We move palletised goods between goods-in, picking and packing by hand truck, and can't staff it any more. We want an under-cart autonomous mobile robot, supplied with a trolley that it drives under, takes along and leaves behind.

1. Volume: 150 sets a year, each one robot and one trolley.
2. The trolley carries one Euro pallet (EN 13698-1, 1200 × 800 × 144 mm), 350 kg with the pallet. The pallet's underside is at most 660 mm above the floor.
3. Without a trolley, the robot carries and weighs 350 kg of other equipment, centred on its top.
4. The robot fits within 800 × 1,050 mm in plan. Robot and loaded trolley turn on the spot within a 1,800 mm circle. An empty set weighs at most 270 kg.
5. It travels at 1 m/s or more with a full load, climbs 5 % ramps, crosses 10 mm dips, and stops within 1.5 m, ramps included.
6. It works 12 hours on a charge, driving a third of the time and loaded for half of that. Our 48 V, 30 A docks press two contacts against it, one above the other, 29 mm apart, with their middle 191 mm above the floor.
7. It shares aisles with people and must meet ISO 3691-4, with a stop button in reach on each long side. The lower edge takes a 200 N kick.
8. Staff park trolleys by hand, up to 25 mm off line, full or empty. The robot couples without help.
9. If the robot is dead, one person with hand tools can free the trolley and push the robot away.
10. Dry indoor use, 5 to 40 °C.
11. Cost aim: €25,000 a set, tooling included.

The designer's answer:

**What the loads come to**

I budget 150 kg for the base, 25 kg for a coupling module and 65 kg for the trolley: 240 kg empty, 590 kg loaded. A 0.7 m/s² stop then needs 590 × 0.7 = 413 N at the floor. A 5 % ramp adds 590 × 9.81 × 0.05 = 290 N. The other case is 350 kg on the deck, which puts about 500 kg on the robot's own wheels.

**Tow the trolley or lift it**

Lifting the loaded trolley takes 415 × 9.81 = 4.1 kN, with a lift and guides to suit. Towing leaves the load on the trolley's casters. It needs a pin, light guides, and a small upward push that borrows some weight for the tyres. The cost aim decides for towing.

**Keeping the drive wheels on the floor**

Two driven wheels on a 500 mm track turn the robot on the spot. They could be sprung down between four swivel casters on the frame, but stopping on the ramp at 0.6 m/s² needs 590 × 0.6 + 290 = 640 N, or 535 N on each tyre at a friction of 0.6. To lose less than a tenth of that in a 10 mm dip, each spring must be softer than 5.4 N/mm. The drive's own weight gives about 100 N, so the spring must be preloaded by about 80 mm. It then stores about 17 J, which makes it awkward to fit, and it adds no grip when the deck is loaded.

So each side gets a rocker of 10 mm plate, with the drive wheel 155 mm ahead of its pivot and a rear caster 177 mm behind it. The two share every load. The front casters are fixed to the frame. With 350 kg on the deck, each pivot carries about 1.7 kN and each caster about 0.8 kN, against a rating of 200 kg. A soft spring, 4.5 N/mm compressed by 45 mm, adds 200 N at the rocker's nose. Rubber buffers stop the rocker at 4° each way, which is about 17 mm of dip or rise under the wheel. I estimate 630 N on each tyre with a full trolley.

**Torque at the wheels**

Each bought 1.27 Nm servo drives a 25:1 planetary wheel hub, which gives 29 Nm after losses. The ramp and about 90 N of rolling drag need 380 N, or 19 Nm a wheel on the 200 mm tyres. At 115 rpm the robot does 1.2 m/s. Turning is limited by grip, at an estimated 170 Nm. That asks 170 / 0.5 × 0.1 = 34 Nm of each wheel, above the rating but well under the 75 Nm peak. The hub's own taper bearings carry the wheel.

**Catching a trolley that stands 25 mm off**

A pin alone would need a socket with a 25 mm lead-in all round, about 80 mm wide, and it couldn't stop the trolley from swinging. So two guides work together. A 24 mm guide pin under the trolley's bar runs into a funnel 88 mm wide in the module's front. A 24 mm stud, 140 mm behind the turning axis, runs into a fork 80 mm wide at the bar's end. The fork is the tighter: 40 − 12 = 28 mm. Both seat 434 mm apart, so 170 Nm of turning puts 390 N on each; I size them for 570 N.

The stud has to pass the trolley's rear beam, so that beam is split round a tunnel 160 × 30 mm under a flat tube. This leaves 36 mm above the stud.

**The pin that tows**

A case-hardened 30 mm pin rises into a blind 35 mm socket, whose 2.5 mm of play each way lets any trolley fit any robot. A screw actuator works a crank that lifts a plunger by 40 mm. The pin bottoms after 31 mm, and the last 9 mm compress the spring inside it to 31 × 12.9 = 400 N. That is the weight borrowed from the trolley. The pin pulls the trolley in reverse and holds it back in a stop. Driving forward, the funnel pushes the guide pin: up the ramp, with drag, 270 / (2 × sin 17.4°) = 450 N on each wall.

For a 2 kN jerk, the load acts 42 mm above the middle of the upper bush. The hollow pin sees 84 Nm / 1,450 mm³ = 58 MPa. If it misses the socket, the spring rises to about 620 N and the ram, with the crank's levers at the end of the stroke, needs 620 × 80 / 46 = 1,080 N before friction, of its 1,200 N. The screw locks itself, so a power cut doesn't release the trolley.

**A deck that weighs**

The 10 mm aluminium deck rests on four 250 kg shear-beam cells through rubber mounts. Steel would add 24 kg, most of the 30 kg in hand. The mounts give 1 mm sideways under about 440 N together; beyond that, two steel stops with 1 mm of gap in the deck's holes take towing and docking forces past the cells.

**Seeing all round**

One scanner in front would leave the robot blind as it backs out. Two safety scanners at opposite corners look through a recessed waist, 164 mm above the floor. The same waist holds two copper charging strips at the dock's height.

**Making 150 a year**

- The frame is 5 mm S235 plate, laser-cut with tabs and half-laps so that it locates itself for welding. Pressings would need tools for 150 sets. The cell pads are milled to one plane after welding.
- Module: laser-cut and bent steel. The pin guide's seat is bored after welding, from a gauge pin in the funnel.
- Covers: bent 2 mm aluminium. The corner blocks come in four shapes, two of each per robot. At 300 of each a year they are moulded in PC-ABS, with draft.
- Display housing, pockets and stop cups: printed in PA12, which saves a mould for each.
- Rim: vacuum-formed ABS. From 20 to 40 °C its outer screws move about 0.6 mm, so M5 screws stand in 6.6 mm holes.
- Trolley: sawn S235 tube. A side beam with half the load at mid-span sees 1,715 × 610 / 4 / 14,400 = 18 MPa.

**Power and cables**

Standing takes an estimated 125 W. Driving adds 55 W alone and 195 W with a full trolley. Twelve hours need 1,500 + 110 + 390 = 2,000 Wh, so I buy a 2,050 Wh lithium iron phosphate battery. Cables run beside it; its own leads reach over it, and are unplugged before it lifts out. The motor leads are tied to a bar on the frame, with a bow that gives the rockers slack. One 19-pole plug serves the module.

**Building and servicing it**

Weldments come first, then rockers and casters, electrics and battery, covers, cells, rim and deck, and then the module. The trolley is built apart and coupled last. Upper covers slide out once their screws are eased through plugged holes in the rim. A new battery needs module and deck off; I accept that to keep the battery low in the frame.

**Check against the brief**

1. Volume: the processes above suit 150 sets.
2. Pallet: met, underside at 593 mm. Under 350 kg the side beams see 18 of 235 MPa, and on a level floor each caster bears 415 / 4 = 104 of its 200 kg. If one hangs over a dip, two opposite ones may bear nearly all, up to 415 / 2 = 208 kg each, so that is to be tested, and stronger casters bought if these fail.
3. Deck load: carrying is met on wheels and cells, with 0.8 of 2 kN on a caster and about 0.9 of 2.5 kN on a cell; accuracy is to be tested. The deck's edge may sink an estimated 2.7 mm of the 3 mm above the rim, before the rubber creeps. If it touches, the robot weighs wrongly, so the creep must be worked out, and the mounts made stiffer or the rim lower if it uses up the gap.
4. Size: met, 720 × 950 mm over keys and display. The turning circle is about 1,600 mm. Mass isn't shown: the budgeted 240 kg and some 4 kg of larger battery leave 26 kg for the other changes below and for errors in the budget. The module's floor, lid and walls alone take about 22 of its 25 kg, so I must add up all parts as drawn, and lighten them if the set passes 270 kg.
5. Speed, climb and dips: met. The level stop takes 1.2² / 1.4 = 1.03 m plus response. Down the ramp an estimated 640 N of grip leaves 0.6 m/s², so 1.2 m plus response, with almost no reserve. So the controller holds speed there to 1 m/s and stops at 0.5 m/s²: that takes 590 × 0.5 + 290 = 585 N, and 1² / (2 × 0.5) = 1 m plus response. To be tested. In reverse with a full trolley, about 620 N lifts the front casters. The brakes alone (650 N) and a 0.6 m/s² stop down the ramp (640 N) both just exceed that. So the controller lets the robot reverse down ramps at 0.8 m/s at most, and stops it there at 0.4 m/s²: that takes 590 × 0.4 + 290 = 526 N, and 0.8² / (2 × 0.4) = 0.8 m plus response. That is under the 1 m/s asked for, so its map has it go down ramps forwards, and reverse there only to get clear. The safety controller can't tell a ramp yet, as the inertial sensor reports to the computer alone. A signal it can trust is still to be worked out, and the scanners' fields must reach as far as these ramp stops. A power cut in reverse, which closes the brakes at once, is to be tested. By these sums it lifts the casters, and the gears' loss of about 9 % adds to the braking, so the motor brakes must drop from 1.3 Nm to under 0.91 × 620 × 0.1 / (2 × 25) = 1.13 Nm at their strongest, and the ramp stop be worked out again. From 1 m/s it takes at least 1² / (2 × 1.5) = 0.33 m/s², so the brakes need 0.91 × (590 × 0.33 + 290) × 0.1 / (2 × 25) = 0.88 Nm at their weakest; whether any keep between these two limits is to be checked.
6. Twelve hours: to be tested; by the estimate a new battery has only 50 Wh spare, and nothing for ageing or ramps. Aged to 80 % it falls short, so I need 2,000 / 0.8 = 2,500 Wh plus the share of ramps and further safety sensors, some 4 kg heavier and in a bay lengthened forward, where the computer must make room. Dock contacts: met in height and pitch; the strips lie 33 mm behind the front cover, so the dock's reach is to be tested.
7. ISO 3691-4: to be tested; the trolley's legs cut wedges from the scanners' fields. Further safety sensors must cover any path these hide. Side stop buttons: met on the bare robot, but missed with a trolley on, as they then lie 175 mm inside its sides and the right one is mostly behind a leg. Each trolley needs its own button on both sides, wired into the robot's stop loop through contacts that mate on coupling, and lit only while live, so that nobody relies on a parked trolley's dead button; these are still to be worked out, and add cost. Kick: met at the four skirt stays, where one M4 screw takes it at 200 / 8.8 = 23 MPa, to be tested between them.
8. Coupling: to be tested; 28 mm of capture leaves only 3 mm for the robot's own steering error. An empty trolley on crosswise casters may also roll 300 mm or more before it seats, and the robot can't free a caster brake that was left on. Casters without brakes would cure that, but could let a trolley roll off on a slope. The robot can't set a brake either, so its map has it leave trolleys on level floor only: does the buyer park them there too?
9. Dead robot: a buffer battery frees the brakes, and a long 6 mm hex key winds the pin down. Pushing effort is to be tested.
10. Environment: met by coated steel and the rim's clearances; heat inside is to be tested.
11. Cost: not costed, so the aim stays open until parts, work and tooling are priced. Towing, sheet metal and few moulds serve it.

The actuator is also tight: with friction, a missed socket may take an estimated 1,180 N of its 1,200 N, so its full stroke against the bar is to be tested.

The model that follows has no further sensors, safe ramp signal, trolley buttons, weaker brakes or larger battery yet. These hold up its release, and so do the casters until the buyer answers.

design.py (build123d, millimetres) builds the pieces and their assembly, and ends with product, the parts list, where each made piece names the folder of its shop programs. Its other words: bodies: what moves as one, the first standing still; joins: how the copies of a body hold; joints: a tree, each at 0 in the pose drawn; stops: copies that meet at the end of a range; loops: pins that close a linkage; couples: gears, screws, belts and cables; followers: pushed along until they touch; rolls: how it runs on the floor; springs: their two ends; cables: drawn only; order: each copy with the way it comes from, and how far; show: about six seconds of the product at work; along: threaded on before the wire is fixed; carries: the load of its use; yearly: how many are made in a year; spec: the ratings, loads, sizes and flows of such a product; drives: what moves each axis; tools: tool points with their payload; unit: two parts of one bought reducer or screw. Part 1 of 4:

FILE: design.py
"""Under-cart mobile robot, 350 kg class: base, coupling module, trolley and Euro pallet."""
from math import asin, atan2, cos, degrees, radians, sin, sqrt, tan

from build123d import *


SIDES = (-1, 1)
QUARTERS = [(-1, -1), (1, -1), (-1, 1), (1, 1)]
CLEAR = {3: 3.4, 4: 4.5, 5: 5.5, 6: 6.6, 8: 9, 10: 11}  # clearance holes
PITCH = {3: 0.5, 4: 0.7, 5: 0.8, 6: 1, 8: 1.25, 10: 1.5}
BUTTON_HOLE, KEYWAY = 22.3, (3.2, 24.1)  # IEC 60947-5-1, D22
PRESS = 0.05  # a bronze bush is so much larger than its seat, and its bore closes by nearly as much

# ---- Covers
FACE_X, FACE_Y = 346, 451
PROUD, CHAMFER, SEAM, JOINT = 4, 34, 50, 0.4  # corner blocks
WAIST_X, WAIST_Y, WAIST_CHAMFER = 283, 403, 39
SKIRT_Z, LEDGE_Z, LEDGE_RISE, BAND_Z, COVER_Z = 30, 150, 6, 224, 338
COVER_T, COVER_R = 2, 2
WAIST_TOP, WAIST_SCREW_Z, HEM = 246, 237, 18
FOOT_SCREW, STAY, END_STAY, SIDE_STAY, STAY_INSET = (28, 12), (20, 230, 8), -80, 115, 5
END_WAIST_SCREWS, SIDE_WAIST_SCREWS = (-140, 40, 212), (-320, -40, 190)
END_TOP_SCREWS, SIDE_TOP_SCREWS, TOP_SLOT = [(x, 44) for x in (-215, -155, 155, 215)], [(x, 44) for x in (-300, 0, 300)], 9  # along and behind the face, under the rim's crown
CORNER_SCREWS, CLAMP_BAR_W = [(275, 408), (298, 385)], 12  # under the rim's crown
TIE = [(5, 87), (5, 32), (32, 5), (87, 5), (87, 20), (44, 20), (20, 44), (20, 87)]  # inward from the covers' faces
TIE_HOLES, TIE_ARM_HOLES = [(15, 35), (35, 15)], [(SEAM + FOOT_SCREW[0], FOOT_SCREW[1]), (FOOT_SCREW[1], SEAM + FOOT_SCREW[0])]
OPEN_X, OPEN_Y = 185, 230  # the waist is open from here to each scanner
DROP_Z, DROP_X, DROP_Y = 179, 238, 330  # the corner drops over the scanner
LAMP_WINDOW, LAMP_WINDOW_Z = (30, 24), 226
STOP_Y, STOP_Z, CUP_D, CUP_FLANGE, CUP_DEPTH = 250, 277, 76, 86, 18
POCKET_Y, POCKET_Z, POCKET, POCKET_DEPTH, POCKET_SWITCH = -160, 261, (160, 50), 22, 42
RECESS, RECESS_Z, RECESS_DEPTH = (113, 32), 58, 8
CARRIER, CARRIER_X, CARRIER_Z = (124, 52, 11), 159, 191
STRIP, STRIP_PITCH, STRIP_SCREWS = (91, 15, 4), 29, 76
CARRIER_BOSS, CARRIER_SCREWS, CARRIER_INSERT = (94, 42, 4), 110, 6
CONTACT_D, CONTACT_FLANGE, LUG_T, LUG_REACH, LUG_L = 8, (10, 2), 1, 8.5, 10
SOCKET_Z, SOCKET_TAB = 192, 30
CAMERA, CAMERA_SCREWS = (90, 25, 25), 45
CAMERA_WAY = (15, 9, 3)  # passes a USB-C plug, whose body is 12.35 x 6.5 at most

# ---- Rim, deck and display
RIM_X, RIM_Y, RIM_CHAMFER, RIM_Z, RIM_H, RIM_LEAN, RIM_T = 333, 438, 45, COVER_Z + 2, 39, 22, 3.5
RIM_CROWN, RIM_INNER, RIM_OPENING, RIM_SEAT = 44, 57, 84, 6  # insets from its foot
RIM_SCREWS = [(a * x, b * y) for x, y in ((262, 222), (170, 367)) for a, b in QUARTERS]
RIM_NOTCH = [(-139, -445), (-139, -418), (-95, -418), (-95, -400), (95, -400), (95, -418), (139, -418), (139, -445)]
GRILLE_D, GRILLE_PITCH = 2, 4
RIM_PLUG_D = 6  # holes over the screws of the upper covers and corner blocks
DECK, DECK_Z, DECK_T, DECK_R = (590, 792), 382, 10, 22
DECK_BOLTS, DECK_INSERT = [(a * x, y) for a in SIDES for x, y in ((250, -250), (60, -60), (60, 110), (250, 250))], 14
DECK_DOWELS, DECK_PLUG = [(-250, -100), (250, -100)], (110, 120)
DISPLAY_Y, DISPLAY_Z, DISPLAY_TILT, DISPLAY_SWEEP = -445, 385, 23, 35
DISPLAY_TOP, DISPLAY_BOTTOM, DISPLAY_H, DISPLAY_DEPTH, DISPLAY_BACK = 138, 113, 128, 58, -419
DISPLAY_SCREWS = [(a * x, z) for a in SIDES for x, z in ((78, 256), (100, 296))]
HOOD_W, HOOD_TOP, HOOD_BACK, HOOD_CAMERA, HOOD_TILT = 185, 420, -398, (-426.5, 408), 35
BEZEL, GLASS_T, DISPLAY_T = 7, 2, 2.2

# ---- Frame of 5 mm plate with tabs and half-laps
PLATE, TAB, TAB_PLAY = 5, 30, 0.15
BAY_X, BAY_Y, FLOOR_Z, SHELF_Z, TOP_Z, LAP_Z = 150, 228, 40, 215, 331, 275
FLOOR_TABS, TOP_TABS, BULKHEAD_TABS = (-180, 70), (-300, -65, 65, 300), (-215, 215)
SHELF_TOP, FRAME_TOP = SHELF_Z + PLATE, TOP_Z + PLATE
WING_X, WING_Y = 272, 388
WAY, WAY_R, HIGH_WAY, LOW_WAY = (110, 44), 12, 298, 262  # cable ways, and their heights
WALL_WAYS, BULKHEAD_WAYS = [(-313, LOW_WAY), (-130, HIGH_WAY), (0, HIGH_WAY), (130, HIGH_WAY), (313, LOW_WAY)], [(-66, HIGH_WAY), (66, HIGH_WAY)]
CHANNEL_X, GROMMET_D, CABLE_BAR_Y, CABLE_BAR_Z = 171, 20, 70, 262
GROMMET_HOLES = [(CHANNEL_X, HIGH_WAY), (CHANNEL_X, LOW_WAY), (-CHANNEL_X, LOW_WAY), (-CHANNEL_X, HIGH_WAY)]
ANTENNAS = [(-301, 210), (301, 210)]
FAN_X, FAN_Z, FAN, FAN_T, FAN_SCREWS, FAN_EYE, GUARD_T = 215, 278, 60, 25, 50, 3.7, 1.5
FAN_HOLES = [(a * FAN_SCREWS / 2, b * FAN_SCREWS / 2) for a, b in QUARTERS]
DRIVE_SCREWS = [(a * 117, z) for a in SIDES for z in (160, 250)]
RAIL_X, RAIL_L, RAIL_SCREWS = 228, 376, (-172, 172)
COMPUTER_Y, COMPUTER_SCREWS = -318, [(a * 82, b * 40) for a, b in QUARTERS]
BOARD_Y, BOARD, BOARD_SCREWS = 320, (130, 80, 1.6), [(k * 59, side * 34) for k in (-1, 0, 1) for side in SIDES]
INLET, OUTLET_X, OUTLET_Y = (48, 14), range(-42, 43, 14), -22  # its terminals
IMU_SCREWS = [(-24, 0), (24, 0)]
CONVERTER, CONVERTER_Y, CONVERTER_SCREWS = (200, 97, 40), 88, [(a * 106, b * 38) for a, b in QUARTERS]
CHARGE_HOLE = (121, -345)
BATTERY, BATTERY_Y, PAN_T, HANDLE = (280, 170, 258), -138, 2, (200, 14, 46)
STRAP_Y, STRAP_W, STRAP_T, STRAP_SCREW = -172, 40, 3, 164
CELL_X, CELL_Y, CELL_SCREWS, CELL_LOAD, CELL, PAD_T = 175, 325, (13, 38), 112, (25, 125, 23), 8  # the cells point inward and bear the deck where it sags least
# The deck lies on rubber mounts, which let it sag and grow, and give 1 mm sideways under 110 N each; two stops then take towing and docking past the cells.
MOUNT_D, MOUNT_STUD, MOUNT_SOCKET, CELL_KEY_D = 40, 12, 8, 10
DECK_STOPS, DECK_STOP_D, DECK_STOP_SPIGOT, DECK_STOP_GAP, DECK_STOP_TOP = [(side * 130, side * 241) for side in SIDES], 20, 10, 1, DECK_Z + 7
SCANNER_X, SCANNER_Y, SCAN_Z, SCANNER_TOP, SCANNER_PLUG = 285, 403, 164, 245, (0, 34)
SCANNER_SCREWS, BRACKET_SCREWS, BRACKET_T = [(-22, 10), (22, 10)], [(-10, 84), (10, 84)], 4
LEVEL_SCREWS = [(-27, 73), (27, 73), (0, 97)]

# ---- Running gear
WHEEL_D, WHEEL_W, TRACK, RING_D = 200, 50, 500, 172
AXLE_Z = WHEEL_D / 2
GEAR_RATIO, GEAR_D, GEAR_SPIGOT, GEAR_CIRCLE, WHEEL_CIRCLE = 25, 130, 90, 110, 146
MOTOR_FLANGE, MOTOR_SPIGOT, MOTOR_CIRCLE, MOTOR_SHAFT, MOTOR_Z = 60, 50, 70, 14, -22  # 60 mm servo flange
ROCKER_X, ROCKER_T, PIVOT_Y, PIVOT_Z, PIVOT_D, ROCK = 207, 10, 155, 60, 25, 4
HUB_D, HUB_L, BUSH_D, BUSH_L, BUSH_FLANGE, BOSS_SPIGOT, COLLAR_L = 45, 68, 32, 20, 3, 35, 15
CASTER_X, CASTER_Y, CASTER_H, CASTER_D, CASTER_W, TRAIL = 200, 332, 155, 125, 36, 38
CASTER_PLATE, CASTER_HOLES = (85, 105), [(a * 30, b * 40) for a, b in QUARTERS]  # caster plate 105 x 85, holes 80 x 60
CASTER_ANGLES = (115, -160, 0, 0)
SEAT_Z = CASTER_H + PAD_T
BUFFER_D, BUFFER_H, BUFFER_THREAD, BUMP_Y, DROOP_Y = 25, 40, 8, -30, -145
# Each rocker is a bogie with a drive wheel ahead of its pivot and a rear caster behind it, so the two share every load; the front casters are fast to the frame.
# A soft spring (4.5 N/mm, 200 N) on its nose moves more of that load to the tyre, which bears 630 N with a full trolley and has 17 mm of travel each way.
# At a friction of 0.6 the tyres turn the train with 170 Nm and brake it with 640 N, or 600 N in a 10 mm dip; the safety ramp asks for 420 N, and no caster lifts under 620 N.
COIL_X, COIL_Y, COIL_D, COIL_WIRE, COIL_TURNS, COIL_L, COIL_FREE = 180, -88, 36, 3.5, 10, 70, 115
SPIGOT_D, SPIGOT_L, COIL_SEAT, COIL_SOCKET_D, COIL_SOCKET, COIL_ADJUST = COIL_D - 2 * COIL_WIRE - 1, 8, 4, 10.2, 8, 12
COIL_Z = SHELF_Z - COIL_L
NOSE_X, NOSE_Y, NOSE_Z = 160, (-160, -68), COIL_Z - COIL_SEAT - COIL_ADJUST - PAD_T  # the pad on the rocker's nose
BUMP_Z = PIVOT_Z + (SHELF_Z - BUFFER_H - PIVOT_Z) * cos(radians(ROCK)) - (PIVOT_Y - BUMP_Y + BUFFER_D / 2) * sin(radians(ROCK))
LUG_TOP = round(PIVOT_Z + (NOSE_Z - PIVOT_Z - (PIVOT_Y - DROOP_Y + BUFFER_D / 2) * sin(radians(ROCK))) / cos(radians(ROCK)) - BUFFER_H, 2)
LUG_W, LUG_TAB, TAIL_TOP = 32, 20, 200

# ---- Coupling module
MODULE_X, MODULE_Y, MODULE_R, MODULE_T, LID_Z = 293, 394, 20, 2, 497
MODULE_Z, MODULE_FLOOR = DECK_Z + DECK_T, 4
INSIDE_Z = MODULE_Z + MODULE_FLOOR
FUNNEL_W, FUNNEL_DEPTH = 88, 140
YOKE_Z, YOKE_FRONT, YOKE_REAR = LID_Z - PLATE, 150, 70
YOKE_SCREWS, WALL_SCREWS = [(side * 28, -275) for side in SIDES], [(-265, 409), (-195, 458), (265, 409)]
FUNNEL_LEAN, FUNNEL_SCREW_Z, FUNNEL_SCREWS = degrees(atan2(FUNNEL_W / 2, FUNNEL_DEPTH)), 468, (45, 125)  # from the apex
DOUBLER = (104, 15, 5)
BUTTON_Z, YELLOW_X, BLUE_X, RED_X, LEGEND, LEGEND_RISE = 458, -240, 186, 238, (27, 12.5, 1), 22
POSTS = [(a * 205, y) for a in SIDES for y in (-340, 0, 340)] + [(0, -205), (0, 340)]
# The pin bottoms in its socket, and its spring then bears 400 N of the trolley's weight: this keeps the casters down while the robot pulls or brakes.
PIN_D, PIN_L, PIN_TOP, STROKE, GIVE, PRESSED, PIN_BORE, PIN_DEPTH = 30, 108, 536, 40, 27, 9, 24.5, 103
PLUNGER_L, CROSS_D, CROSS_H = 17, 8, 11
SPRING_D, SPRING_WIRE, SPRING_TURNS, SPRING_FREE = 23.5, 3.4, 13, 108  # wire EN 10270-1 DH, ends ground, greased in the pin's bore
PLUNGER_Z = PIN_TOP - PIN_L + PRESSED
CROSS_Z = PLUNGER_Z + CROSS_H
SPRING_L = PIN_DEPTH - PLUNGER_L - PRESSED
GUIDE_Z, GUIDE_L, GUIDE_D, GUIDE_BORE, GUIDE_CIRCLE, GUIDE_BUSH_L = 461, 40, 48, 36, 68, 16
RIB_X, RIB_T, RIB_TOP, RIB_TABS, PIN_PLATE = 30, 5, 478, (-70, 200), (96, 90)
GUIDE_SHIFT = 1.5  # the pin guide's seat is bored in the welded module, from a gauge pin in the funnel, and may move so far
SENSOR_AT, SENSOR_D, SENSOR_L, SENSOR_PROUD = (38, -18), 18, 60, 1  # in the funnel's right wall, where the guide pin seats
BRIDGE_Y, SWITCH_L, SWITCH_GAP, END_SWITCHES = -30, 30, 1, [(0, 419), (0, 404)]
CRANK_Y, CRANK_ARM, CRANK_X, CRANK_T, ACTUATOR_L = 75, 48, 19, 6, 150
CRANK_Z = CROSS_Z - STROKE / 2
SWING = degrees(atan2(STROKE / 2, CRANK_Y))
EYE_Y, EYE_Z = CRANK_Y + CRANK_ARM * sin(radians(SWING)), CRANK_Z + CRANK_ARM * cos(radians(SWING))
RAM_STROKE = 2 * (EYE_Y - CRANK_Y)
MODULE_BOX, MODULE_BOX_FOOT, MODULE_BOX_SCREWS = (125, -60), 2.5, [(a * 46, b * 35) for a, b in QUARTERS]
STUD_Y, STUD_TOP, SADDLE_L = 140, 533, 44  # the rear centring stud
OVERRIDE, RELEASE_D, KEY_WAY_D, REAR_SEAM = 35, 10, 8, -40  # a long 6 mm hex key winds the pin down, through the rear wall and a post
RELEASE_Z = EYE_Z - OVERRIDE

# ---- Trolley and pallet
TROLLEY_Y, TROLLEY_W, TROLLEY_L, TROLLEY_TOP = -60, 1060, 810, 589
LEG, BEAM_H, TUBE_T, BRACE, BRACE_REACH, MEMBER_Y = 100, 50, 3, 45, 133, 155
BEAM_Z, LEG_X, LEG_Y = TROLLEY_TOP - BEAM_H, (TROLLEY_W - LEG) / 2, (TROLLEY_L - LEG) / 2
CART_CASTER_H, CART_WHEEL_D, CART_WHEEL_W, CART_ANGLES = 120, 100, 32, (-155, 115, 160, 140)
CART_HOLES = [(a * 40, b * 30) for a, b in QUARTERS]  # caster plate 100 x 85, holes 80 x 60
PALLET, BOARD_T, BLOCK_H, NARROW, WIDE = (1200, 800), 22, 78, 100, 145  # EN 13698-1
GUIDE_W, GUIDE_H, GUIDE_T, GUIDE_FLARE = 215, 58, 4, 38
GUIDE_SCREWS, RIVET_NUT_D, RIVET_NUT_L = [(112, 158), (158, 112)], 9, 14
BAR, BAR_FROM, BAR_TO, BAR_BOLT_X, PEG_D, PEG_L = (60, 20), -320, 240, 16, 24, 38
PEG_Y = round(FUNNEL_DEPTH - MODULE_Y - (PEG_D / 2 + 0.1) / sin(radians(FUNNEL_LEAN)), 1)  # where the guide pin seats in the funnel, paint included
PEG_TAIL, PEG_HOLE, PEG_TAPPED = (18, 45), 10.5, 22  # the tail hangs before the trolley sensor, clear of the funnel's screws
FORK_THROAT, FORK_MOUTH, FORK_TIP = PEG_D + 0.6, 80, 5
TUNNEL_W, TUNNEL_H, TUNNEL_T = 160, 30, 2  # the centring stud passes under the rear beam with 36 mm above it and 40 beside it, at the worst offset
BAR_Z, SLEEVE_D = BEAM_Z - BAR[1], 15
BAR_BOLTS = [(a * BAR_BOLT_X, TROLLEY_Y + b * MEMBER_Y) for a, b in QUARTERS]

UP, DOWN, LEFT, RIGHT, FRONT, REAR = (0, 0, 1), (0, 0, -1), (-1, 0, 0), (1, 0, 0), (0, -1, 0), (0, 1, 0)
CUT = Mode.SUBTRACT
LOW = (Align.CENTER, Align.CENTER, Align.MIN)


# ================================================================ Features
def block(x, y, z, mode=Mode.ADD, plane=Plane.XY):
    """A box between the given spans."""
    with Locations(plane.location * Pos(min(x), min(y), min(z))):
        Box(abs(x[1] - x[0]), abs(y[1] - y[0]), abs(z[1] - z[0]), align=Align.MIN, mode=mode)


def rod(d, z0, z1, places=((0, 0),), plane=Plane.XY, mode=Mode.ADD):
    """Cylinders along the plane's normal."""
    with Locations(*[plane.location * Pos(x, y, min(z0, z1)) for x, y in places]):
        Cylinder(d / 2, abs(z1 - z0), align=LOW, mode=mode)


def bore(d, z0, z1, places=((0, 0),), plane=Plane.XY):
    rod(d, z0, z1, places, plane, CUT)


def outline(points, radius=0):
    """A closed outline with rounded corners."""
    with BuildSketch() as sketch:
        Polygon(*(points if sum(a[0] * b[1] - a[1] * b[0] for a, b in zip(points, [*points[1:], points[0]])) > 0 else points[::-1]), align=None)
        if radius:
            fillet(sketch.vertices(), radius)
    return sketch.sketch


def rounded(w, h, r):
    with BuildSketch() as sketch:
        RectangleRounded(w, h, r)
    return sketch.sketch


def disc(d):
    with BuildSketch() as sketch:
        Circle(d / 2)
    return sketch.sketch


def stadium(w, h):
    with BuildSketch() as sketch:
        SlotOverall(w, h)
    return sketch.sketch


def hexagon(flats):
    with BuildSketch() as sketch:
        RegularPolygon(flats / 2, 6, major_radius=False)
    return sketch.sketch


def octagon(x, y, c):
    return [(x - c, -y), (x, c - y), (x, y - c), (x - c, y), (c - x, y), (-x, y - c), (-x, c - y), (c - x, -y)]


def folded(path, t, r):
    """The section of a sheet t thick, bent at inside radius r along the middle line path."""
    with BuildSketch() as sketch:
        with BuildLine():
            FilletPolyline(*path, radius=[v + t / 2 for v in r] if isinstance(r, list) else r + t / 2)
        trace(line_width=t)
    return sketch.sketch


def prism(sketch, z0, z1, plane=Plane.XY, mode=Mode.ADD):
    extrude(plane.offset(z0) * sketch, amount=z1 - z0, dir=plane.z_dir, mode=mode)


def turned(profile, mode=Mode.ADD):
    """A body of revolution about z, from (radius, z) points."""
    revolve(Plane.XZ * outline(profile), Axis.Z, mode=mode)


def holes(d, places):
    """Round holes in the current sketch."""
    with Locations(*places):
        Circle(d / 2, mode=CUT)


def window(x, y, r=0):
    """An opening in the current sketch, between the given spans."""
    with Locations((sum(x) / 2, sum(y) / 2)):
        w, h = abs(x[1] - x[0]), abs(y[1] - y[0])
        RectangleRounded(w, h, r, mode=CUT) if r else Rectangle(w, h, mode=CUT)


def cable_ways(places):
    with Locations(*places):
        RectangleRounded(*WAY, WAY_R, mode=CUT)


def about(middle, size):
    return middle - size / 2, middle + size / 2


def circle_of(d, count, start=0):
    return [(d / 2 * cos(radians(start + k * 360 / count)), d / 2 * sin(radians(start + k * 360 / count))) for k in range(count)]


def shifted(places, x, y):
    return [(x + u, y + v) for u, v in places]


def ring(bore_d, d, length):
    with BuildPart() as part:
        rod(d, 0, length)
        bore(bore_d, 0, length)
    return part.part


def eased(bore_d, d, length, edge=0.5):
    """The profile of a sleeve with a lead-in on every edge."""
    a, b = bore_d / 2, d / 2
    return [(a + edge, 0), (b - edge, 0), (b, edge), (b, length - edge), (b - edge, length), (a + edge, length), (a, length - edge), (a, edge)]


ACROSS = Plane(origin=(0, 0, 0), x_dir=RIGHT, z_dir=FRONT)  # x across, z up, seen from the front
GEAR_HOLES, WHEEL_HOLES, MOTOR_HOLES = circle_of(GEAR_CIRCLE, 8, 22.5), circle_of(WHEEL_CIRCLE, 8), circle_of(MOTOR_CIRCLE, 4, 45)
GUIDE_HOLES = circle_of(GUIDE_CIRCLE, 4, 45)
CELL_HOLES = [(0, y) for y in CELL_SCREWS]

# Each cover panel has its outer face at y = 0; the scanners stand on the front left and the rear right corner.
FRONT_FACE, REAR_FACE = [Rot(0, 0, a) * Pos(0, -FACE_Y, 0) for a in (0, 180)]
LEFT_FACE, RIGHT_FACE = [Rot(0, 0, a) * Pos(0, -FACE_X, 0) for a in (-90, 90)]
END_PANEL = dict(half=FACE_X - SEAM, depth=FACE_Y - WAIST_Y, inner=WAIST_X - WAIST_CHAMFER, scanner=-1, screws=END_WAIST_SCREWS)
SIDE_PANEL = dict(half=FACE_Y - SEAM, depth=FACE_X - WAIST_X, inner=WAIST_Y - WAIST_CHAMFER, scanner=1, screws=SIDE_WAIST_SCREWS)
SCANNERS = [Rot(0, 0, a) * Pos(-SCANNER_X, -SCANNER_Y, 0) * Rot(0, 0, -45) for a in (0, 180)]
CELLS = [Pos(a * CELL_X, b * CELL_Y, 0) * Rot(0, 0, 90 + 90 * b) for a, b in QUARTERS]
DISPLAY = Plane((0, DISPLAY_Y, DISPLAY_Z), RIGHT, (0, -cos(radians(DISPLAY_TILT)), sin(radians(DISPLAY_TILT))))
HOOD = Plane((0, *HOOD_CAMERA), RIGHT, (0, -sin(radians(HOOD_TILT)), cos(radians(HOOD_TILT))))
SOCKET = Plane((WAIST_X - (WAIST_CHAMFER - JOINT) / 2, (WAIST_CHAMFER - JOINT) / 2 - WAIST_Y, SOCKET_Z), (1, 1, 0), (1, -1, 0))
GRILLE_INSET = RIM_CHAMFER / 2 + RIM_LEAN / sqrt(8)
GRILLES = [Plane((side * (RIM_X - GRILLE_INSET), GRILLE_INSET - RIM_Y, RIM_H / 2), (1, side, 0), (side * RIM_H, -RIM_H, RIM_LEAN * sqrt(2))) for side in SIDES]


def spots(frames, places):
    """The places of each frame, in plan."""
    return [tuple((frame * Pos(x, y)).position)[:2] for frame in frames for x, y in places]


WAIST_SPOTS = [face * Pos(x, panel["depth"], 0) for faces, panel in (((FRONT_FACE, REAR_FACE), END_PANEL), ((LEFT_FACE, RIGHT_FACE), SIDE_PANEL)) for face in faces for x in panel["screws"]]
STAYS = [face * Pos(x, 0, 0) for faces, x in (((FRONT_FACE, REAR_FACE), END_STAY), ((LEFT_FACE, RIGHT_FACE), SIDE_STAY)) for face in faces]
CORNER_TOP_SCREWS = [(a * x, b * y) for a, b in QUARTERS for x, y in CORNER_SCREWS]
TOP_SCREWS = spots((FRONT_FACE, REAR_FACE), END_TOP_SCREWS) + spots((LEFT_FACE, RIGHT_FACE), SIDE_TOP_SCREWS)
RIM_PLUGS = CORNER_TOP_SCREWS + TOP_SCREWS


# ================================================================ Frame
def make_floor_plate():
    with BuildPart() as part:
        with BuildSketch():
            Rectangle(2 * BAY_X, 2 * (BAY_Y + PLATE))
            with Locations(*[(0, y) for y in FLOOR_TABS]):
                Rectangle(2 * (BAY_X + PLATE), TAB)
            holes(4, IMU_SCREWS + shifted(CONVERTER_SCREWS, 0, CONVERTER_Y))
            for side in SIDES:  # cooling air comes in under the drive
                window(about(side * 65, 100), (185, 195), 4)
        extrude(amount=PLATE)
    return part.part


def make_side_wall():
    end = BAY_Y + PLATE
    half = [(end, FLOOR_Z - 6), (end, SHELF_TOP), (WING_Y, SHELF_TOP), (WING_Y, TOP_Z)]
    with BuildPart() as part:
        with BuildSketch():
            add(outline(half + [(-y, z) for y, z in half[::-1]]))
            with Locations(*[(y, TOP_Z) for y in TOP_TABS]):
                Rectangle(TAB, 2 * PLATE)
            for y in FLOOR_TABS:
                window(about(y, TAB + 2 * TAB_PLAY), (FLOOR_Z - TAB_PLAY, FLOOR_Z + PLATE + TAB_PLAY))
            for side in SIDES:
                window(about(side * (BAY_Y + PLATE / 2), PLATE + 2 * TAB_PLAY), (LAP_Z, TOP_Z))
                window(about(side * SIDE_STAY, STAY[0] + 1), (0, FLOOR_Z))
            window((-48, 48), (54, 180), 15)  # the motor swings here
            cable_ways(WALL_WAYS)
            window(about(DROOP_Y, LUG_TAB + 2 * TAB_PLAY), (LUG_TOP - PLATE - TAB_PLAY, LUG_TOP + TAB_PLAY))
            holes(BOSS_SPIGOT + 0.3, [(PIVOT_Y, PIVOT_Z)])
        extrude(amount=PLATE)
    return part.part


def make_bulkhead():
    inner, outer = BAY_X - TAB_PLAY, BAY_X + PLATE + TAB_PLAY
    half = [(inner, FLOOR_Z + PLATE), (inner, LAP_Z), (outer, LAP_Z), (outer, SHELF_TOP), (WING_X, SHELF_TOP), (WING_X, TOP_Z)]
    with BuildPart() as part:
        with BuildSketch():
            add(outline(half + [(-x, z) for x, z in half[::-1]]))
            with Locations(*[(x, TOP_Z) for x in BULKHEAD_TABS]):
                Rectangle(TAB, 2 * PLATE)
            cable_ways(BULKHEAD_WAYS)
            holes(GROMMET_D, GROMMET_HOLES)
            holes(5, DRIVE_SCREWS)
            for side in SIDES:
                holes(FAN - 4, [(side * FAN_X, FAN_Z)])
                holes(3, shifted(FAN_HOLES, side * FAN_X, FAN_Z))
        extrude(amount=PLATE)
    return part.part


def make_shelf():
    """The shelf round the bay; the waist walls are screwed to its flanges."""
    x, y, height = WAIST_X - COVER_T, WAIST_Y - COVER_T, WAIST_TOP - SHELF_Z
    with BuildPart() as part:
        with BuildSketch():
            add(outline(octagon(x - 12, y - 12, 48)))
            window(about(0, 2 * (BAY_X + PLATE + TAB_PLAY)), about(0, 2 * (BAY_Y + PLATE + TAB_PLAY)))
            holes(CLEAR[6], [(side * u, v) for side in SIDES for u, v in ((ROCKER_X, BUMP_Y), (COIL_X, COIL_Y))])
            holes(5, spots(SCANNERS, BRACKET_SCREWS))
            holes(5, [(side * RAIL_X, v) for side in SIDES for v in RAIL_SCREWS])
            holes(4, shifted(COMPUTER_SCREWS, 0, COMPUTER_Y))
            holes(3, shifted(BOARD_SCREWS, 0, BOARD_Y))
            holes(GROMMET_D, [CHARGE_HOLE])
        extrude(amount=PLATE)
        for turn, reach, span, screws in ((0, y, (7 - OPEN_X, 220), END_WAIST_SCREWS), (90, x, (-340, OPEN_Y - 8), SIDE_WAIST_SCREWS)):
            flange = folded([(14 - reach, PLATE / 2), (PLATE / 2 - reach, PLATE / 2), (PLATE / 2 - reach, height)], PLATE, PLATE)
            for angle in (turn, turn + 180):
                prism(flange, *span, Plane.YZ.rotated((0, 0, angle)))
                bore(4, reach - PLATE, reach, [(u, WAIST_SCREW_Z - SHELF_Z) for u in screws], ACROSS.rotated((0, 0, angle)))
        reach, along = SOCKET.origin.dot(SOCKET.z_dir) - CORNER_T, SOCKET.origin.dot(SOCKET.x_dir)
        tab = folded([(26 - reach, PLATE / 2), (PLATE / 2 - reach, PLATE / 2), (PLATE / 2 - reach, height)], PLATE, PLATE)
        for angle in (45, 225):  # these hold the corner blocks against the pull of a plug
            prism(tab, *about(along, SOCKET_TAB), Plane.YZ.rotated((0, 0, angle)))
            bore(4, reach - PLATE, reach, [(along, WAIST_SCREW_Z - SHELF_Z)], ACROSS.rotated((0, 0, angle)))
    return part.part


def make_top_frame():
    """The upper covers hook over its edge, which also backs them; its corners bear the corner blocks right out to their walls."""
    with BuildPart() as part:
        with BuildSketch():
            add(outline(octagon(FACE_X - 4.5, FACE_Y - 4.5, 23), 10))
            window((-144, 144), (2 - BAY_Y, BAY_Y - 2), 4)
            for side in SIDES:
                window((side * 173, side * 294), (-190, 190), 8)
                window((-140, 140), (side * 256, side * 402), 15)
                for y in TOP_TABS:
                    window(about(side * (BAY_X + PLATE / 2), PLATE + 2 * TAB_PLAY), about(y, TAB + 2 * TAB_PLAY))
                for x in BULKHEAD_TABS:
                    window(about(x, TAB + 2 * TAB_PLAY), about(side * (BAY_Y + PLATE / 2), PLATE + 2 * TAB_PLAY))
            for a, b in QUARTERS:
                window((a * 204, a * 290), (b * 256, b * 380), 12)
            holes(CLEAR[8], spots(CELLS, CELL_HOLES))
            holes(5, [(side * STRAP_SCREW, STRAP_Y) for side in SIDES])
            holes(5, RIM_SCREWS)
            holes(6, ANTENNAS)
            holes(4, CORNER_TOP_SCREWS + TOP_SCREWS)
            holes(DECK_STOP_SPIGOT + 0.2, DECK_STOPS)
        extrude(amount=PLATE)
    return part.part


def make_skirt_stay():
    """Takes a kick on the lower cover to the floor plate."""
    with BuildPart() as part:
        block(about(0, STAY[0]), (STAY_INSET, STAY_INSET + STAY[1]), (0, STAY[2]))
        bore(4, 0, STAY[2], [(0, FOOT_SCREW[1])])
    return part.part


def make_cable_bar():
    """The motors' cables are tied to it, so that the rockers don't pull on the drive's plugs."""
    with BuildPart() as part:
        with BuildSketch():
            Rectangle(2 * BAY_X, 24)
            with GridLocations(29, 1, 8, 1):
                RectangleRounded(14, 8, 2, mode=CUT)
        extrude(amount=PLATE)
    return part.part


def grommet(opening, lip):
    """A rubber U round an opening in the frame's plate; opening(grow) is its outline."""
    with BuildPart() as part:
        prism(opening(0), 0, PLATE)
        prism(opening(lip), -1.5, 0)
        prism(opening(lip), PLATE, PLATE + 1.5)
        prism(opening(-2), -1.5, PLATE + 1.5, mode=CUT)
    return part.part


def make_grommet():
    return grommet(lambda grow: disc(GROMMET_D + 2 * grow), 2)


def make_edge_guard():
    return grommet(lambda grow: rounded(WAY[0] + 2 * grow, WAY[1] + 2 * grow, WAY_R + grow), 4)


def cell_pad(thickness):
    with BuildPart() as part:
        with BuildSketch():
            with Locations((0, CELL[1] / 2)):
                RectangleRounded(40, CELL[1] + 6, 4)
            holes(8, CELL_HOLES)
        extrude(amount=thickness)
    return part.part


def make_cell_pad():
    """Seat of a load cell, and its overload stop; all four are milled to one plane in the welded frame."""
    with BuildPart() as part:
        add(cell_pad(PAD_T))
    return part.part


def make_deck_stop():
    """Stands in its hole in the deck with a gap all round."""
    s, r, top = DECK_STOP_SPIGOT / 2, DECK_STOP_D / 2, DECK_STOP_TOP - FRAME_TOP
    with BuildPart() as part:
        turned([(0, -4), (s - 0.5, -4), (s, -3.5), (s, 0), (r, 0), (r, top - 1), (r - 1, top), (0, top)])
    return part.part


def make_stop_lug():
    """Carries the buffer that ends the drive wheel's droop."""
    root, tip = BAY_X + PLATE - COIL_X, LUG_W / 2
    with BuildPart() as part:
        with BuildSketch():
            add(outline([(root, -tip), (0, -tip), (0, tip), (root, tip), (root, LUG_TAB / 2), (root - PLATE, LUG_TAB / 2), (root - PLATE, -LUG_TAB / 2), (root, -LUG_TAB / 2)]))
            Circle(tip)
            holes(CLEAR[6], [(0, 0)])
        extrude(amount=PLATE)
    return part.part


def tube(w, h, wall, length):
    """Hollow section to EN 10219, along z."""
    with BuildPart() as part:
        with BuildSketch():
            RectangleRounded(w, h, 2 * wall)
            RectangleRounded(w - 2 * wall, h - 2 * wall, wall, mode=CUT)
        extrude(amount=length)
    return part.part


def make_caster_post():
    with BuildPart() as part:
        add(tube(LEG, BEAM_H, TUBE_T, SHELF_Z - SEAT_Z))
    return part.part


def make_caster_seat():
    with BuildPart() as part:
        with BuildSketch():
            add(outline(octagon(55, 52.5, 16)))
            holes(8, CASTER_HOLES)
            holes(12, [(-22, 0)])  # vent
        extrude(amount=PAD_T)
    return part.part


BOSS_L = ROCKER_X - HUB_L / 2 - BUSH_FLANGE - 0.2 - BAY_X
SHAFT_HALF = ROCKER_X + HUB_L / 2 + BUSH_FLANGE + COLLAR_L + 3
SHAFT_D, BOSS_SCREW = PIVOT_D - 0.05, 13


def make_shaft_boss():
    a, s, b = PIVOT_D / 2, BOSS_SPIGOT / 2, HUB_D / 2
    with BuildPart() as part:
        turned([(a + 0.5, 0), (s - 0.5, 0), (s, 0.5), (s, PLATE), (b, PLATE), (b, BOSS_L - 0.5), (b - 0.5, BOSS_L), (a + 0.5, BOSS_L), (a, BOSS_L - 0.5), (a, 0.5)])
        bore(6, 0, HUB_D, [(0, BOSS_SCREW)], ACROSS)
    return part.part


def make_battery_pan():
    x, y = BATTERY[0] / 2 + 1 + PAN_T / 2, BATTERY[1] / 2 + 1 + PAN_T / 2
    with BuildPart() as part:
        with BuildSketch():
            Rectangle(2 * x - 8, 2 * y - 8)
            window((5 - x + 30, x - 35), (5 - y + 25, y - 30), 10)  # welded along this edge
        extrude(amount=PAN_T)
        for angle, reach, half in ((0, y, x), (90, x, y), (180, y, x), (270, x, y)):
            prism(folded([(6 - reach, PAN_T / 2), (-reach, PAN_T / 2), (-reach, 30)], PAN_T, PAN_T), 8 - half, half - 8, Plane.YZ.rotated((0, 0, angle)))
    return part.part


PAN_TOP, BATTERY_PAD, PAD_X, SQUEEZE = FLOOR_Z + PLATE + PAN_T, (150, 25, 3), 122, 0.4
BATTERY_Z = PAN_TOP + BATTERY_PAD[2] - SQUEEZE
FOAM, FOAM_X, FOAM_SQUEEZE = (50, STRAP_W, 6), 105, 2
STRAP_Z = BATTERY_Z + BATTERY[2] + FOAM[2] - FOAM_SQUEEZE


def make_battery_strap():
    top = FRAME_TOP - STRAP_Z + STRAP_T / 2
    half = [(138, STRAP_T / 2), (138, top), (STRAP_SCREW + 10, top)]
    with BuildPart() as part:
        prism(folded([(-x, z) for x, z in half[::-1]] + half, STRAP_T, STRAP_T), -STRAP_W / 2, STRAP_W / 2, ACROSS)
        bore(CLEAR[5], top - STRAP_T, top + STRAP_T, [(side * STRAP_SCREW, 0) for side in SIDES])
    return part.part


def make_scanner_bracket():
    """The scanner hangs under it, and three set screws level the scan plane; +y points into the robot."""
    top = SCANNER_TOP - SHELF_TOP + BRACKET_T / 2
    with BuildPart() as part:
        prism(folded([(-10, top), (56, top), (56, BRACKET_T / 2), (103, BRACKET_T / 2)], BRACKET_T, BRACKET_T), -33, 33, Plane.YZ)
        bore(CLEAR[5], top - BRACKET_T, top + BRACKET_T, SCANNER_SCREWS)
        bore(18, top - BRACKET_T, top + BRACKET_T, [SCANNER_PLUG])
        bore(CLEAR[5], 0, BRACKET_T, BRACKET_SCREWS)
        bore(4, 0, BRACKET_T, LEVEL_SCREWS)
    return part.part


# ================================================================ Rockers and drive wheels
def make_rocker():
    """Drive axle at the origin, spring on its nose, pivot behind the axle, and a tail that reaches over the rear caster."""
    back, nose, pivot, seat, top = (z - AXLE_Z for z in (BUMP_Z, NOSE_Z + PAD_T, PIVOT_Z, SEAT_Z, TAIL_TOP))
    notch, tip = CASTER_Y - CASTER_PLATE[1] / 2 - TAB_PLAY, CASTER_Y + 43
    belly = [(-85, -5), (-45, -64), (40, -64), (95, -46), (PIVOT_Y - 35, -46), (PIVOT_Y - 15, pivot - 31), (PIVOT_Y + 25, pivot - 31), (PIVOT_Y + 60, 0), (notch - 30, 40)]
    spine = [(notch + 5, top), (notch - 65, top), (55, back), (-60, back), (-95, nose)]
    with BuildPart() as part:
        with BuildSketch() as sketch:
            add(outline([(NOSE_Y[0], nose), (NOSE_Y[0], nose - 22), *belly, (notch, seat - 13), (notch, seat), (tip, seat), (tip, seat + 14), *spine]))
            fillet([v for v in sketch.vertices() if NOSE_Y[0] + 1 < v.X < notch - 1 or v.Y > top - 1], 20)
            holes(GEAR_SPIGOT, [(0, 0)])
            holes(CLEAR[6], GEAR_HOLES)
            holes(HUB_D + 0.3, [(PIVOT_Y, pivot)])
        extrude(amount=ROCKER_T)
    return part.part


def make_tail_seat():
    """Carries the rear caster under the rocker's tail."""
    with BuildPart() as part:
        with BuildSketch():
            RectangleRounded(*CASTER_PLATE, 10)
            holes(8, CASTER_HOLES)
        extrude(amount=PAD_T)
    return part.part


def make_nose_pad():
    """The spring's adjusting bolt stands at the origin."""
    with BuildPart() as part:
        with BuildSketch():
            add(outline([(x - COIL_X, y - COIL_Y) for x, y in ((NOSE_X, NOSE_Y[0]), (ROCKER_X - ROCKER_T / 2, NOSE_Y[0]), (ROCKER_X - ROCKER_T / 2, NOSE_Y[1]), (NOSE_X, NOSE_Y[1]))], 2))
            holes(10, [(0, 0)])
        extrude(amount=PAD_T)
    return part.part


def make_wheel_spring():
    with BuildPart() as part:
        add(ring(COIL_D - 2 * COIL_WIRE, COIL_D, COIL_L))
    return part.part


def make_spring_seat():
    """Rides on the tip of the adjusting bolt."""
    a, s, b, top = COIL_SOCKET_D / 2, SPIGOT_D / 2, COIL_D / 2, COIL_SEAT + SPIGOT_L
    with BuildPart() as part:
        turned([(a, 0), (b, 0), (b, COIL_SEAT), (s, COIL_SEAT), (s, top - 1), (s - 1, top), (0, top), (0, COIL_SOCKET), (a, COIL_SOCKET)])
    return part.part


def make_spring_spigot():
    s = SPIGOT_D / 2
    with BuildPart() as part:
        turned([(3, 0), (s - 1, 0), (s, 1), (s, SPIGOT_L), (3, SPIGOT_L)])
    return part.part


def make_rocker_hub():
    with BuildPart() as part:
        turned(eased(BUSH_D, HUB_D, HUB_L))
    return part.part


def make_pivot_bush():
    a, b, end = (PIVOT_D + PRESS) / 2, (BUSH_D + PRESS) / 2, BUSH_FLANGE + BUSH_L
    with BuildPart() as part:
        turned([(a + 0.5, 0), (21, 0), (21, BUSH_FLANGE), (b, BUSH_FLANGE), (b, end - 0.5), (b - 0.5, end), (a + 0.5, end), (a, end - 0.5), (a, 0.5)])
    return part.part


def make_pivot_shaft():
    with BuildPart() as part:
        rod(SHAFT_D, -SHAFT_HALF, SHAFT_HALF)
        chamfer(part.edges().filter_by(GeomType.CIRCLE), 1)
    return part.part


def make_collar():
    with BuildPart() as part:
        rod(45, 0, COLLAR_L)
        bore(SHAFT_D, 0, COLLAR_L)
        block((-0.8, 0.8), (0, 23), (0, COLLAR_L), CUT)
        bore(10, 6, 20, [(17, COLLAR_L / 2)], Plane.YZ)
        rod(6, -6, 7, [(17, COLLAR_L / 2)], Plane.YZ)
        rod(9.4, 6, 11, [(17, COLLAR_L / 2)], Plane.YZ)
    return part.part


def make_buffer():
    with BuildPart() as part:
        rod(BUFFER_D, -BUFFER_H, 0)
        bore(6, -BUFFER_THREAD, 0)
    return part.part


WHEEL_FROM = TRACK / 2 - WHEEL_W / 2 - ROCKER_X - ROCKER_T / 2  # from the rocker's outer face
GEAR_FLANGE, RING_RECESS, HUB_SCREW = 10, 8, (-10.3, -13.5)


def make_gear_carrier():
    with BuildPart() as part:
        rod(GEAR_SPIGOT - 0.05, MOTOR_Z, WHEEL_FROM + 41)
        chamfer(part.edges().filter_by(GeomType.CIRCLE), 0.8)
        rod(GEAR_D, 0, WHEEL_FROM - 1)
        bore(MOTOR_SPIGOT + 0.05, MOTOR_Z, MOTOR_Z + 4)
        bore(30.1, MOTOR_Z, 15.2)
        bore(12.1, 0, WHEEL_FROM + 41)
        bore(6, 0, WHEEL_FROM - 1, GEAR_HOLES)
        bore(5, MOTOR_Z, MOTOR_Z + 12, MOTOR_HOLES)
        bore(6.5, -GEAR_SPIGOT, 0, [HUB_SCREW], ACROSS)  # reaches the clamping screw
    return part.part


def make_gear_housing():
    with BuildPart() as part:
        rod(GEAR_D - 0.05, 0, WHEEL_W)
        chamfer(part.edges().sort_by(Axis.Z)[-1], 1)
        rod(160, 0, GEAR_FLANGE)
        bore(GEAR_SPIGOT + 0.05, 0, 41.5)
        bore(6, 0, GEAR_FLANGE, WHEEL_HOLES)
        bore(100, WHEEL_W - 1, WHEEL_W)
    return part.part


def make_gear_input():
    """Clamping hub and sun shaft."""
    with BuildPart() as part:
        rod(30, MOTOR_Z + 5, 15)
        bore(MOTOR_SHAFT, MOTOR_Z, MOTOR_Z + 31)
        block((6, 8), (-4, 4), (MOTOR_Z + 8, MOTOR_Z + 31))
        rod(12, 15, WHEEL_FROM + 41)
        block((-16, 0), (-0.5, 0.5), (MOTOR_Z, MOTOR_Z + 22), CUT)
        bore(6, -16, -3, [HUB_SCREW], ACROSS)
        bore(CLEAR[3], -3, 0, [HUB_SCREW], ACROSS)
        bore(3, 0, 16, [HUB_SCREW], ACROSS)
    return part.part


def motor_section():
    return outline(octagon(MOTOR_FLANGE / 2, MOTOR_FLANGE / 2, 19))


def make_motor():
    with BuildPart() as part:
        prism(rounded(MOTOR_FLANGE, MOTOR_FLANGE, 4), -8, 0)
        prism(motor_section(), -92, -8)
        rod(MOTOR_SPIGOT, 0, 3)
        block((-10, 10), (29, 42), (-90, -70))  # keyed power plug
        bore(CLEAR[5], -8, 0, MOTOR_HOLES)
        bore(MOTOR_SHAFT + 0.1, -92, 3)
        bore(31, -80.2, -13.8)
    return part.part


def make_motor_rotor():
    with BuildPart() as part:
        rod(MOTOR_SHAFT, -135, 30)
        rod(30, -80, -14)
        block((6, 8), (-5, 5), (7, 30), CUT)
    return part.part


def make_motor_brake():
    with BuildPart() as part:
        prism(motor_section(), -124, -92)
        bore(MOTOR_SHAFT + 0.4, -124, -92)
        block((-8, 8), (29, 40), (-116, -100))
    return part.part


def make_motor_encoder():
    with BuildPart() as part:
        prism(motor_section(), -150, -124)
        chamfer(part.faces().sort_by(Axis.Z)[0].edges(), 2)
        bore(MOTOR_SHAFT + 0.4, -137, -124)
        block((-8, 8), (29, 40), (-145, -129))
    return part.part


def make_wheel_ring():
    a, lip, b, top = GEAR_D / 2, 80.5, RING_D / 2, WHEEL_W - RING_RECESS
    with BuildPart() as part:
        turned([(lip, 0), (b, 0), (b, WHEEL_W), (lip, WHEEL_W), (lip, top), (a, top), (a, GEAR_FLANGE + 1), (a + 1, GEAR_FLANGE), (lip, GEAR_FLANGE)])
        bore(CLEAR[6], 0, WHEEL_W, WHEEL_HOLES)
    return part.part


def make_tyre():
    with BuildPart() as part:
        rod(WHEEL_D, 0, WHEEL_W)
        fillet(part.edges().filter_by(GeomType.CIRCLE), 4)
        bore(RING_D, 0, WHEEL_W)
    return part.part


# ================================================================ Casters: origin on the floor under the swivel, the wheel trails toward +y
def caster_plate(size, places, height, race):
    with BuildPart() as part:
        prism(rounded(*size, 10), height - 3, height)
        bore(CLEAR[8], height - 3, height, places)
        rod(race, height - 9, height - 3)
        rod(14, height - 14, height - 9)
        rod(22, height - 16, height - 14)
    return part.part

def caster_fork(height, race, d, w, guarded=False):
    top, x = height - 9.1, w / 2 + 3
    with BuildPart() as part:
        rod(race + 2, top - 4.8, top)
        bore(14.1, top - 5, top)
        cheek = outline([(-race / 3, top - 1), (race / 3, top - 1), (TRAIL + 15, d / 2 + 4), (TRAIL + 9, d / 2 - 14), (TRAIL - 12, d / 2 - 12), (-race / 3, top - 22)], 3)
        for side in SIDES:
            prism(cheek, *sorted((side * x, side * (x + 3))), Plane.YZ)
            prism(Pos(TRAIL, d / 2) * hexagon(13), *sorted((side * (x + 3), side * (x + 12))), Plane.YZ)
        rod(12, -x, x, [(TRAIL, d / 2)], Plane.YZ)
        if guarded:  # foot guard and brake pedal
            prism(Pos(0, TRAIL) * (rounded(2 * x + 16, d + 12, 12) - rounded(2 * x + 11, d + 7, 9.5)), 16, 36)
            for side in SIDES:
                prism(outline([(TRAIL - 16, 30), (TRAIL + 16, 30), (TRAIL + 9, d / 2 + 10), (TRAIL - 9, d / 2 + 10)]), *sorted((side * (x + 3), side * (x + 6))), Plane.YZ)
                prism(outline([(TRAIL - 12, d / 2 - 11), (TRAIL + 12, d / 2 - 11), (TRAIL + 5, d / 2 + 26), (TRAIL - 5, d / 2 + 26)], 4), *sorted((side * (x + 3), side * (x + 7.5))), Plane.YZ)
                rod(8, side * x, side * (x + 4.5), [(0, top - 20)], Plane.YZ)  # the pedal's rivet
            prism(outline([(-17, top - 3), (-17, top - 17), (-48, top - 26), (-82, top - 27), (-82, top - 23), (-48, top - 21), (-27, top - 8)]), -x - 1, x + 1, Plane.YZ)
    return part.part


def caster_wheel(d, w):
    r, h = d / 2 - 10, w / 2
    half = [(6.05, h + 2.8), (13, h + 2.8), (15, h - 7), (r - 6, h - 7), (r - 4, h), (r, h)]
    with BuildPart() as part:
        turned(half + [(u, -v) for u, v in half[::-1]])
    return part.part


def caster_tread(d, w):
    with BuildPart() as part:
        rod(d, -w / 2, w / 2)
        fillet(part.edges().filter_by(GeomType.CIRCLE), 7)
        bore(d - 20, -w / 2, w / 2)
    return part.part


# ================================================================ Cover panels
BEND = COVER_T + COVER_R + 1.5  # the mitre starts beyond the bend


def panel_plan(half, depth, inner):
    side = [(half, -1), (half, BEND), (inner, depth + 1 - BEND), (inner, depth + 5)]
    return outline(side + [(-x, y) for x, y in side[::-1]])


def lower_panel(half, depth, inner, scanner, screws, opening, stay):
    """Hem, face, sloping ledge and waist wall in one sheet."""
    m = COVER_T / 2
    with BuildPart() as part:
        prism(folded([(HEM, SKIRT_Z + m), (m, SKIRT_Z + m), (m, LEDGE_Z - m), (depth + m, LEDGE_Z + LEDGE_RISE - m), (depth + m, WAIST_TOP)], COVER_T, COVER_R), -half, half, Plane.YZ)
        prism(panel_plan(half, depth, inner), 0, WAIST_TOP, mode=Mode.INTERSECT)
        block((scanner * opening, scanner * half), (depth - 3, depth + 5), (LEDGE_Z - 5, WAIST_TOP), CUT)
        bore(CLEAR[4], -depth - 3, 1 - depth, [(x, WAIST_SCREW_Z) for x in screws], ACROSS)
        bore(CLEAR[4], SKIRT_Z, SKIRT_Z + COVER_T, [(x, FOOT_SCREW[1]) for x in (FOOT_SCREW[0] - half, stay, half - FOOT_SCREW[0])])
    return part.part


def upper_panel(half, depth, inner, scanner, screws, drop):
    """Its top flange is screwed down on the top frame, and slides out from under the eased screws; the waist's ceiling meets the waist wall."""
    m, flange = COVER_T / 2, screws[0][1] + TOP_SLOT
    with BuildPart() as part:
        prism(folded([(depth, BAND_Z + m), (m, BAND_Z + m), (m, COVER_Z - m), (flange, COVER_Z - m)], COVER_T, COVER_R), -half, half, Plane.YZ)
        prism(panel_plan(half, depth, inner), 0, COVER_Z, mode=Mode.INTERSECT)
        relief = [(drop, -1), (drop, BEND), (drop - 35, depth + 0.5), (half, depth + 0.5), (half, -1)]  # room for the scanner
        prism(outline([(scanner * x, y) for x, y in relief]), BAND_Z - 1, BAND_Z + 5, mode=CUT)
        bore(CLEAR[4], FRAME_TOP, COVER_Z, screws)
        for x, y in screws:
            block(about(x, CLEAR[4]), (y, flange), (FRAME_TOP, COVER_Z), CUT)
    return part.part


def make_lower_rear_cover():
    with BuildPart() as part:
        add(lower_panel(**END_PANEL, opening=OPEN_X, stay=END_STAY))
    return part.part


def make_lower_front_cover():
    depth = END_PANEL["depth"]
    with BuildPart() as part:
        add(make_lower_rear_cover())
        prism(Pos(0, RECESS_Z) * rounded(*RECESS, 2), -COVER_T, 0, ACROSS, CUT)
        prism(Pos(CARRIER_X, CARRIER_Z) * rounded(CARRIER_BOSS[0] + 0.6, CARRIER_BOSS[1] + 0.6, 4), -depth - COVER_T, -depth, ACROSS, CUT)
        bore(CLEAR[4], -depth - COVER_T, -depth, [(CARRIER_X + side * CARRIER_SCREWS / 2, CARRIER_Z) for side in SIDES], ACROSS)
    return part.part


def make_lower_side_cover():
    with BuildPart() as part:
        add(lower_panel(**SIDE_PANEL, opening=OPEN_Y, stay=SIDE_STAY))
    return part.part


def make_upper_rear_cover():
    with BuildPart() as part:
        add(upper_panel(**{**END_PANEL, "screws": END_TOP_SCREWS}, drop=DROP_X))
    return part.part


def make_upper_front_cover():
    with BuildPart() as part:
        add(make_upper_rear_cover())
        bore(CLEAR[5], -COVER_T, 0, DISPLAY_SCREWS, ACROSS)
        prism(Pos(0, 290) * rounded(80, 50, 10), -COVER_T, 0, ACROSS, CUT)  # cable way behind the display
        prism(Pos(CAMERA_CABLE[0], END_TOP_SCREWS[0][1] + TOP_SLOT) * rounded(30, 30, 6), FRAME_TOP, COVER_Z, mode=CUT)  # and for the upper camera
    return part.part


LIGHT_X, LIGHT_Y, LIGHT_L = 0, SIDE_PANEL["depth"] - 30, 360  # light strip under the band


def make_upper_left_cover():
    with BuildPart() as part:
        add(upper_panel(**{**SIDE_PANEL, "screws": SIDE_TOP_SCREWS}, drop=DROP_Y))
        for side in SIDES:  # room for the antenna
            prism(Pos(side * ANTENNAS[1][1], FACE_X - ANTENNAS[1][0] + 10) * rounded(18, 38, 4), FRAME_TOP, COVER_Z, mode=CUT)
        bore(CUP_D + 0.3, -COVER_T, 0, [(STOP_Y, STOP_Z)], ACROSS)
        bore(8, BAND_Z, BAND_Z + COVER_T, [(LIGHT_L / 2 - 10, LIGHT_Y)])
    return part.part


def make_upper_right_cover():
    with BuildPart() as part:
        add(make_upper_left_cover())
        prism(Pos(POCKET_Y, POCKET_Z) * rounded(*POCKET, 3), -COVER_T, 0, ACROSS, CUT)
    return part.part


# ================================================================ Moulded corner blocks: hand = 1 is the front right corner, -1 the front left
SEAM_X, SEAM_Y = FACE_X - SEAM + JOINT, FACE_Y - SEAM + JOINT
MITRE_X, MITRE_Y = WAIST_X - WAIST_CHAMFER + JOINT, WAIST_Y - WAIST_CHAMFER + JOINT
OUT_X, OUT_Y = FACE_X + PROUD, FACE_Y + PROUD
CORNER_T, CORNER_RETURN, INSERT_L = 3, 7, 8
PULL, DRAFT = 35.5, 0.6  # the mould opens along the mitres, and level faces slope by the draft
ROOF = Plane.XY.offset(FRAME_TOP + CORNER_T)  # an upper block lies tilted by the draft in its mould, so that its roof is level
CORNER_FACE = [(SEAM_X, FACE_Y), (SEAM_X + CORNER_RETURN, OUT_Y), (OUT_X - CHAMFER, OUT_Y), (OUT_X, OUT_Y - CHAMFER), (OUT_X, SEAM_Y + CORNER_RETURN), (FACE_X, SEAM_Y)]
CORNER_WALL = CORNER_FACE + [(FACE_X - CORNER_T, SEAM_Y), (OUT_X - CORNER_T, SEAM_Y + 8), (OUT_X - CORNER_T, OUT_Y - CHAMFER - 1.2), (OUT_X - CHAMFER - 1.2, OUT_Y - CORNER_T), (SEAM_X + 8, OUT_Y - CORNER_T), (SEAM_X, FACE_Y - CORNER_T)]
WAIST_FACE = [(WAIST_X, MITRE_Y), (MITRE_X, WAIST_Y)]
END_WING = [(SEAM_X, FACE_Y), (DROP_X, FACE_Y), (OPEN_X - 17, WAIST_Y + JOINT)]
SIDE_WING = [(FACE_X, SEAM_Y), (FACE_X, DROP_Y), (WAIST_X + JOINT, OPEN_Y - 12)]
TIE_SCREWS = [(FACE_X - u, FACE_Y - v) for u, v in TIE_HOLES]
HEM_SCREWS = [(FACE_X - u, FACE_Y - v) for u, v in TIE_ARM_HOLES]
TIE_Z, SOLE_Z = SKIRT_Z + COVER_T, SKIRT_Z - 1


def handed(points, hand):
    return [(hand * x, -y) for x, y in points]


def wedge(share, end=()):
    """The corner's plan, so far along the mitres toward the waist."""
    along = lambda a, b: (a[0] + share * (b[0] - a[0]), a[1] + share * (b[1] - a[1]))
    side, front = (FACE_X - BEND, SEAM_Y), (SEAM_X, FACE_Y - BEND)
    return CORNER_FACE + [side, along(side, (WAIST_X + BEND - 1, MITRE_Y)), *end, along(front, (MITRE_X, WAIST_Y + BEND - 1)), front]


def sloped(hand, z, place=CORNER_FACE[2], angle=DRAFT):
    """A plane at height z over that place, which rises toward the robot's middle."""
    lean = tan(radians(angle)) / sqrt(2)
    return Plane((*handed([place], hand)[0], z), z_dir=(hand * lean, -lean, 1))


def slab(hand, plan, low, high):
    with BuildPart() as part:
        prism(outline(handed(plan, hand)), 0, MODULE_Z)
        split(bisect_by=low, keep=Keep.TOP)
        split(bisect_by=high, keep=Keep.BOTTOM)
    return part.part


def ledge(hand):
    return sloped(hand, LEDGE_Z, angle=degrees(atan2(LEDGE_RISE * sqrt(2), sum(CORNER_FACE[2]) - sum(WAIST_FACE[0]))))


def lower_corner(hand):
    """Wall, ledge, and the sole that the tie is screwed to."""
    sole = sloped(hand, SOLE_Z, TIE_SCREWS[0])
    with BuildPart() as part:
        add(slab(hand, CORNER_WALL, sole, ledge(hand)))
        add(slab(hand, wedge(1, WAIST_FACE), ledge(hand).offset(-CORNER_T), ledge(hand)))
        add(slab(hand, wedge(0.12), sole, sloped(hand, TIE_Z, (FACE_X - TIE[1][0], FACE_Y - TIE[1][1]), -DRAFT)))
    return part.part


def socket_corner():
    thick = CORNER_T * sqrt(2)
    with BuildPart() as part:
        add(lower_corner(1))
        add(slab(1, WAIST_FACE + [(MITRE_X, WAIST_Y - thick), (WAIST_X - thick, MITRE_Y)], ledge(1).offset(-CORNER_T), sloped(1, WAIST_TOP, WAIST_FACE[0], -DRAFT)))
    return part.part
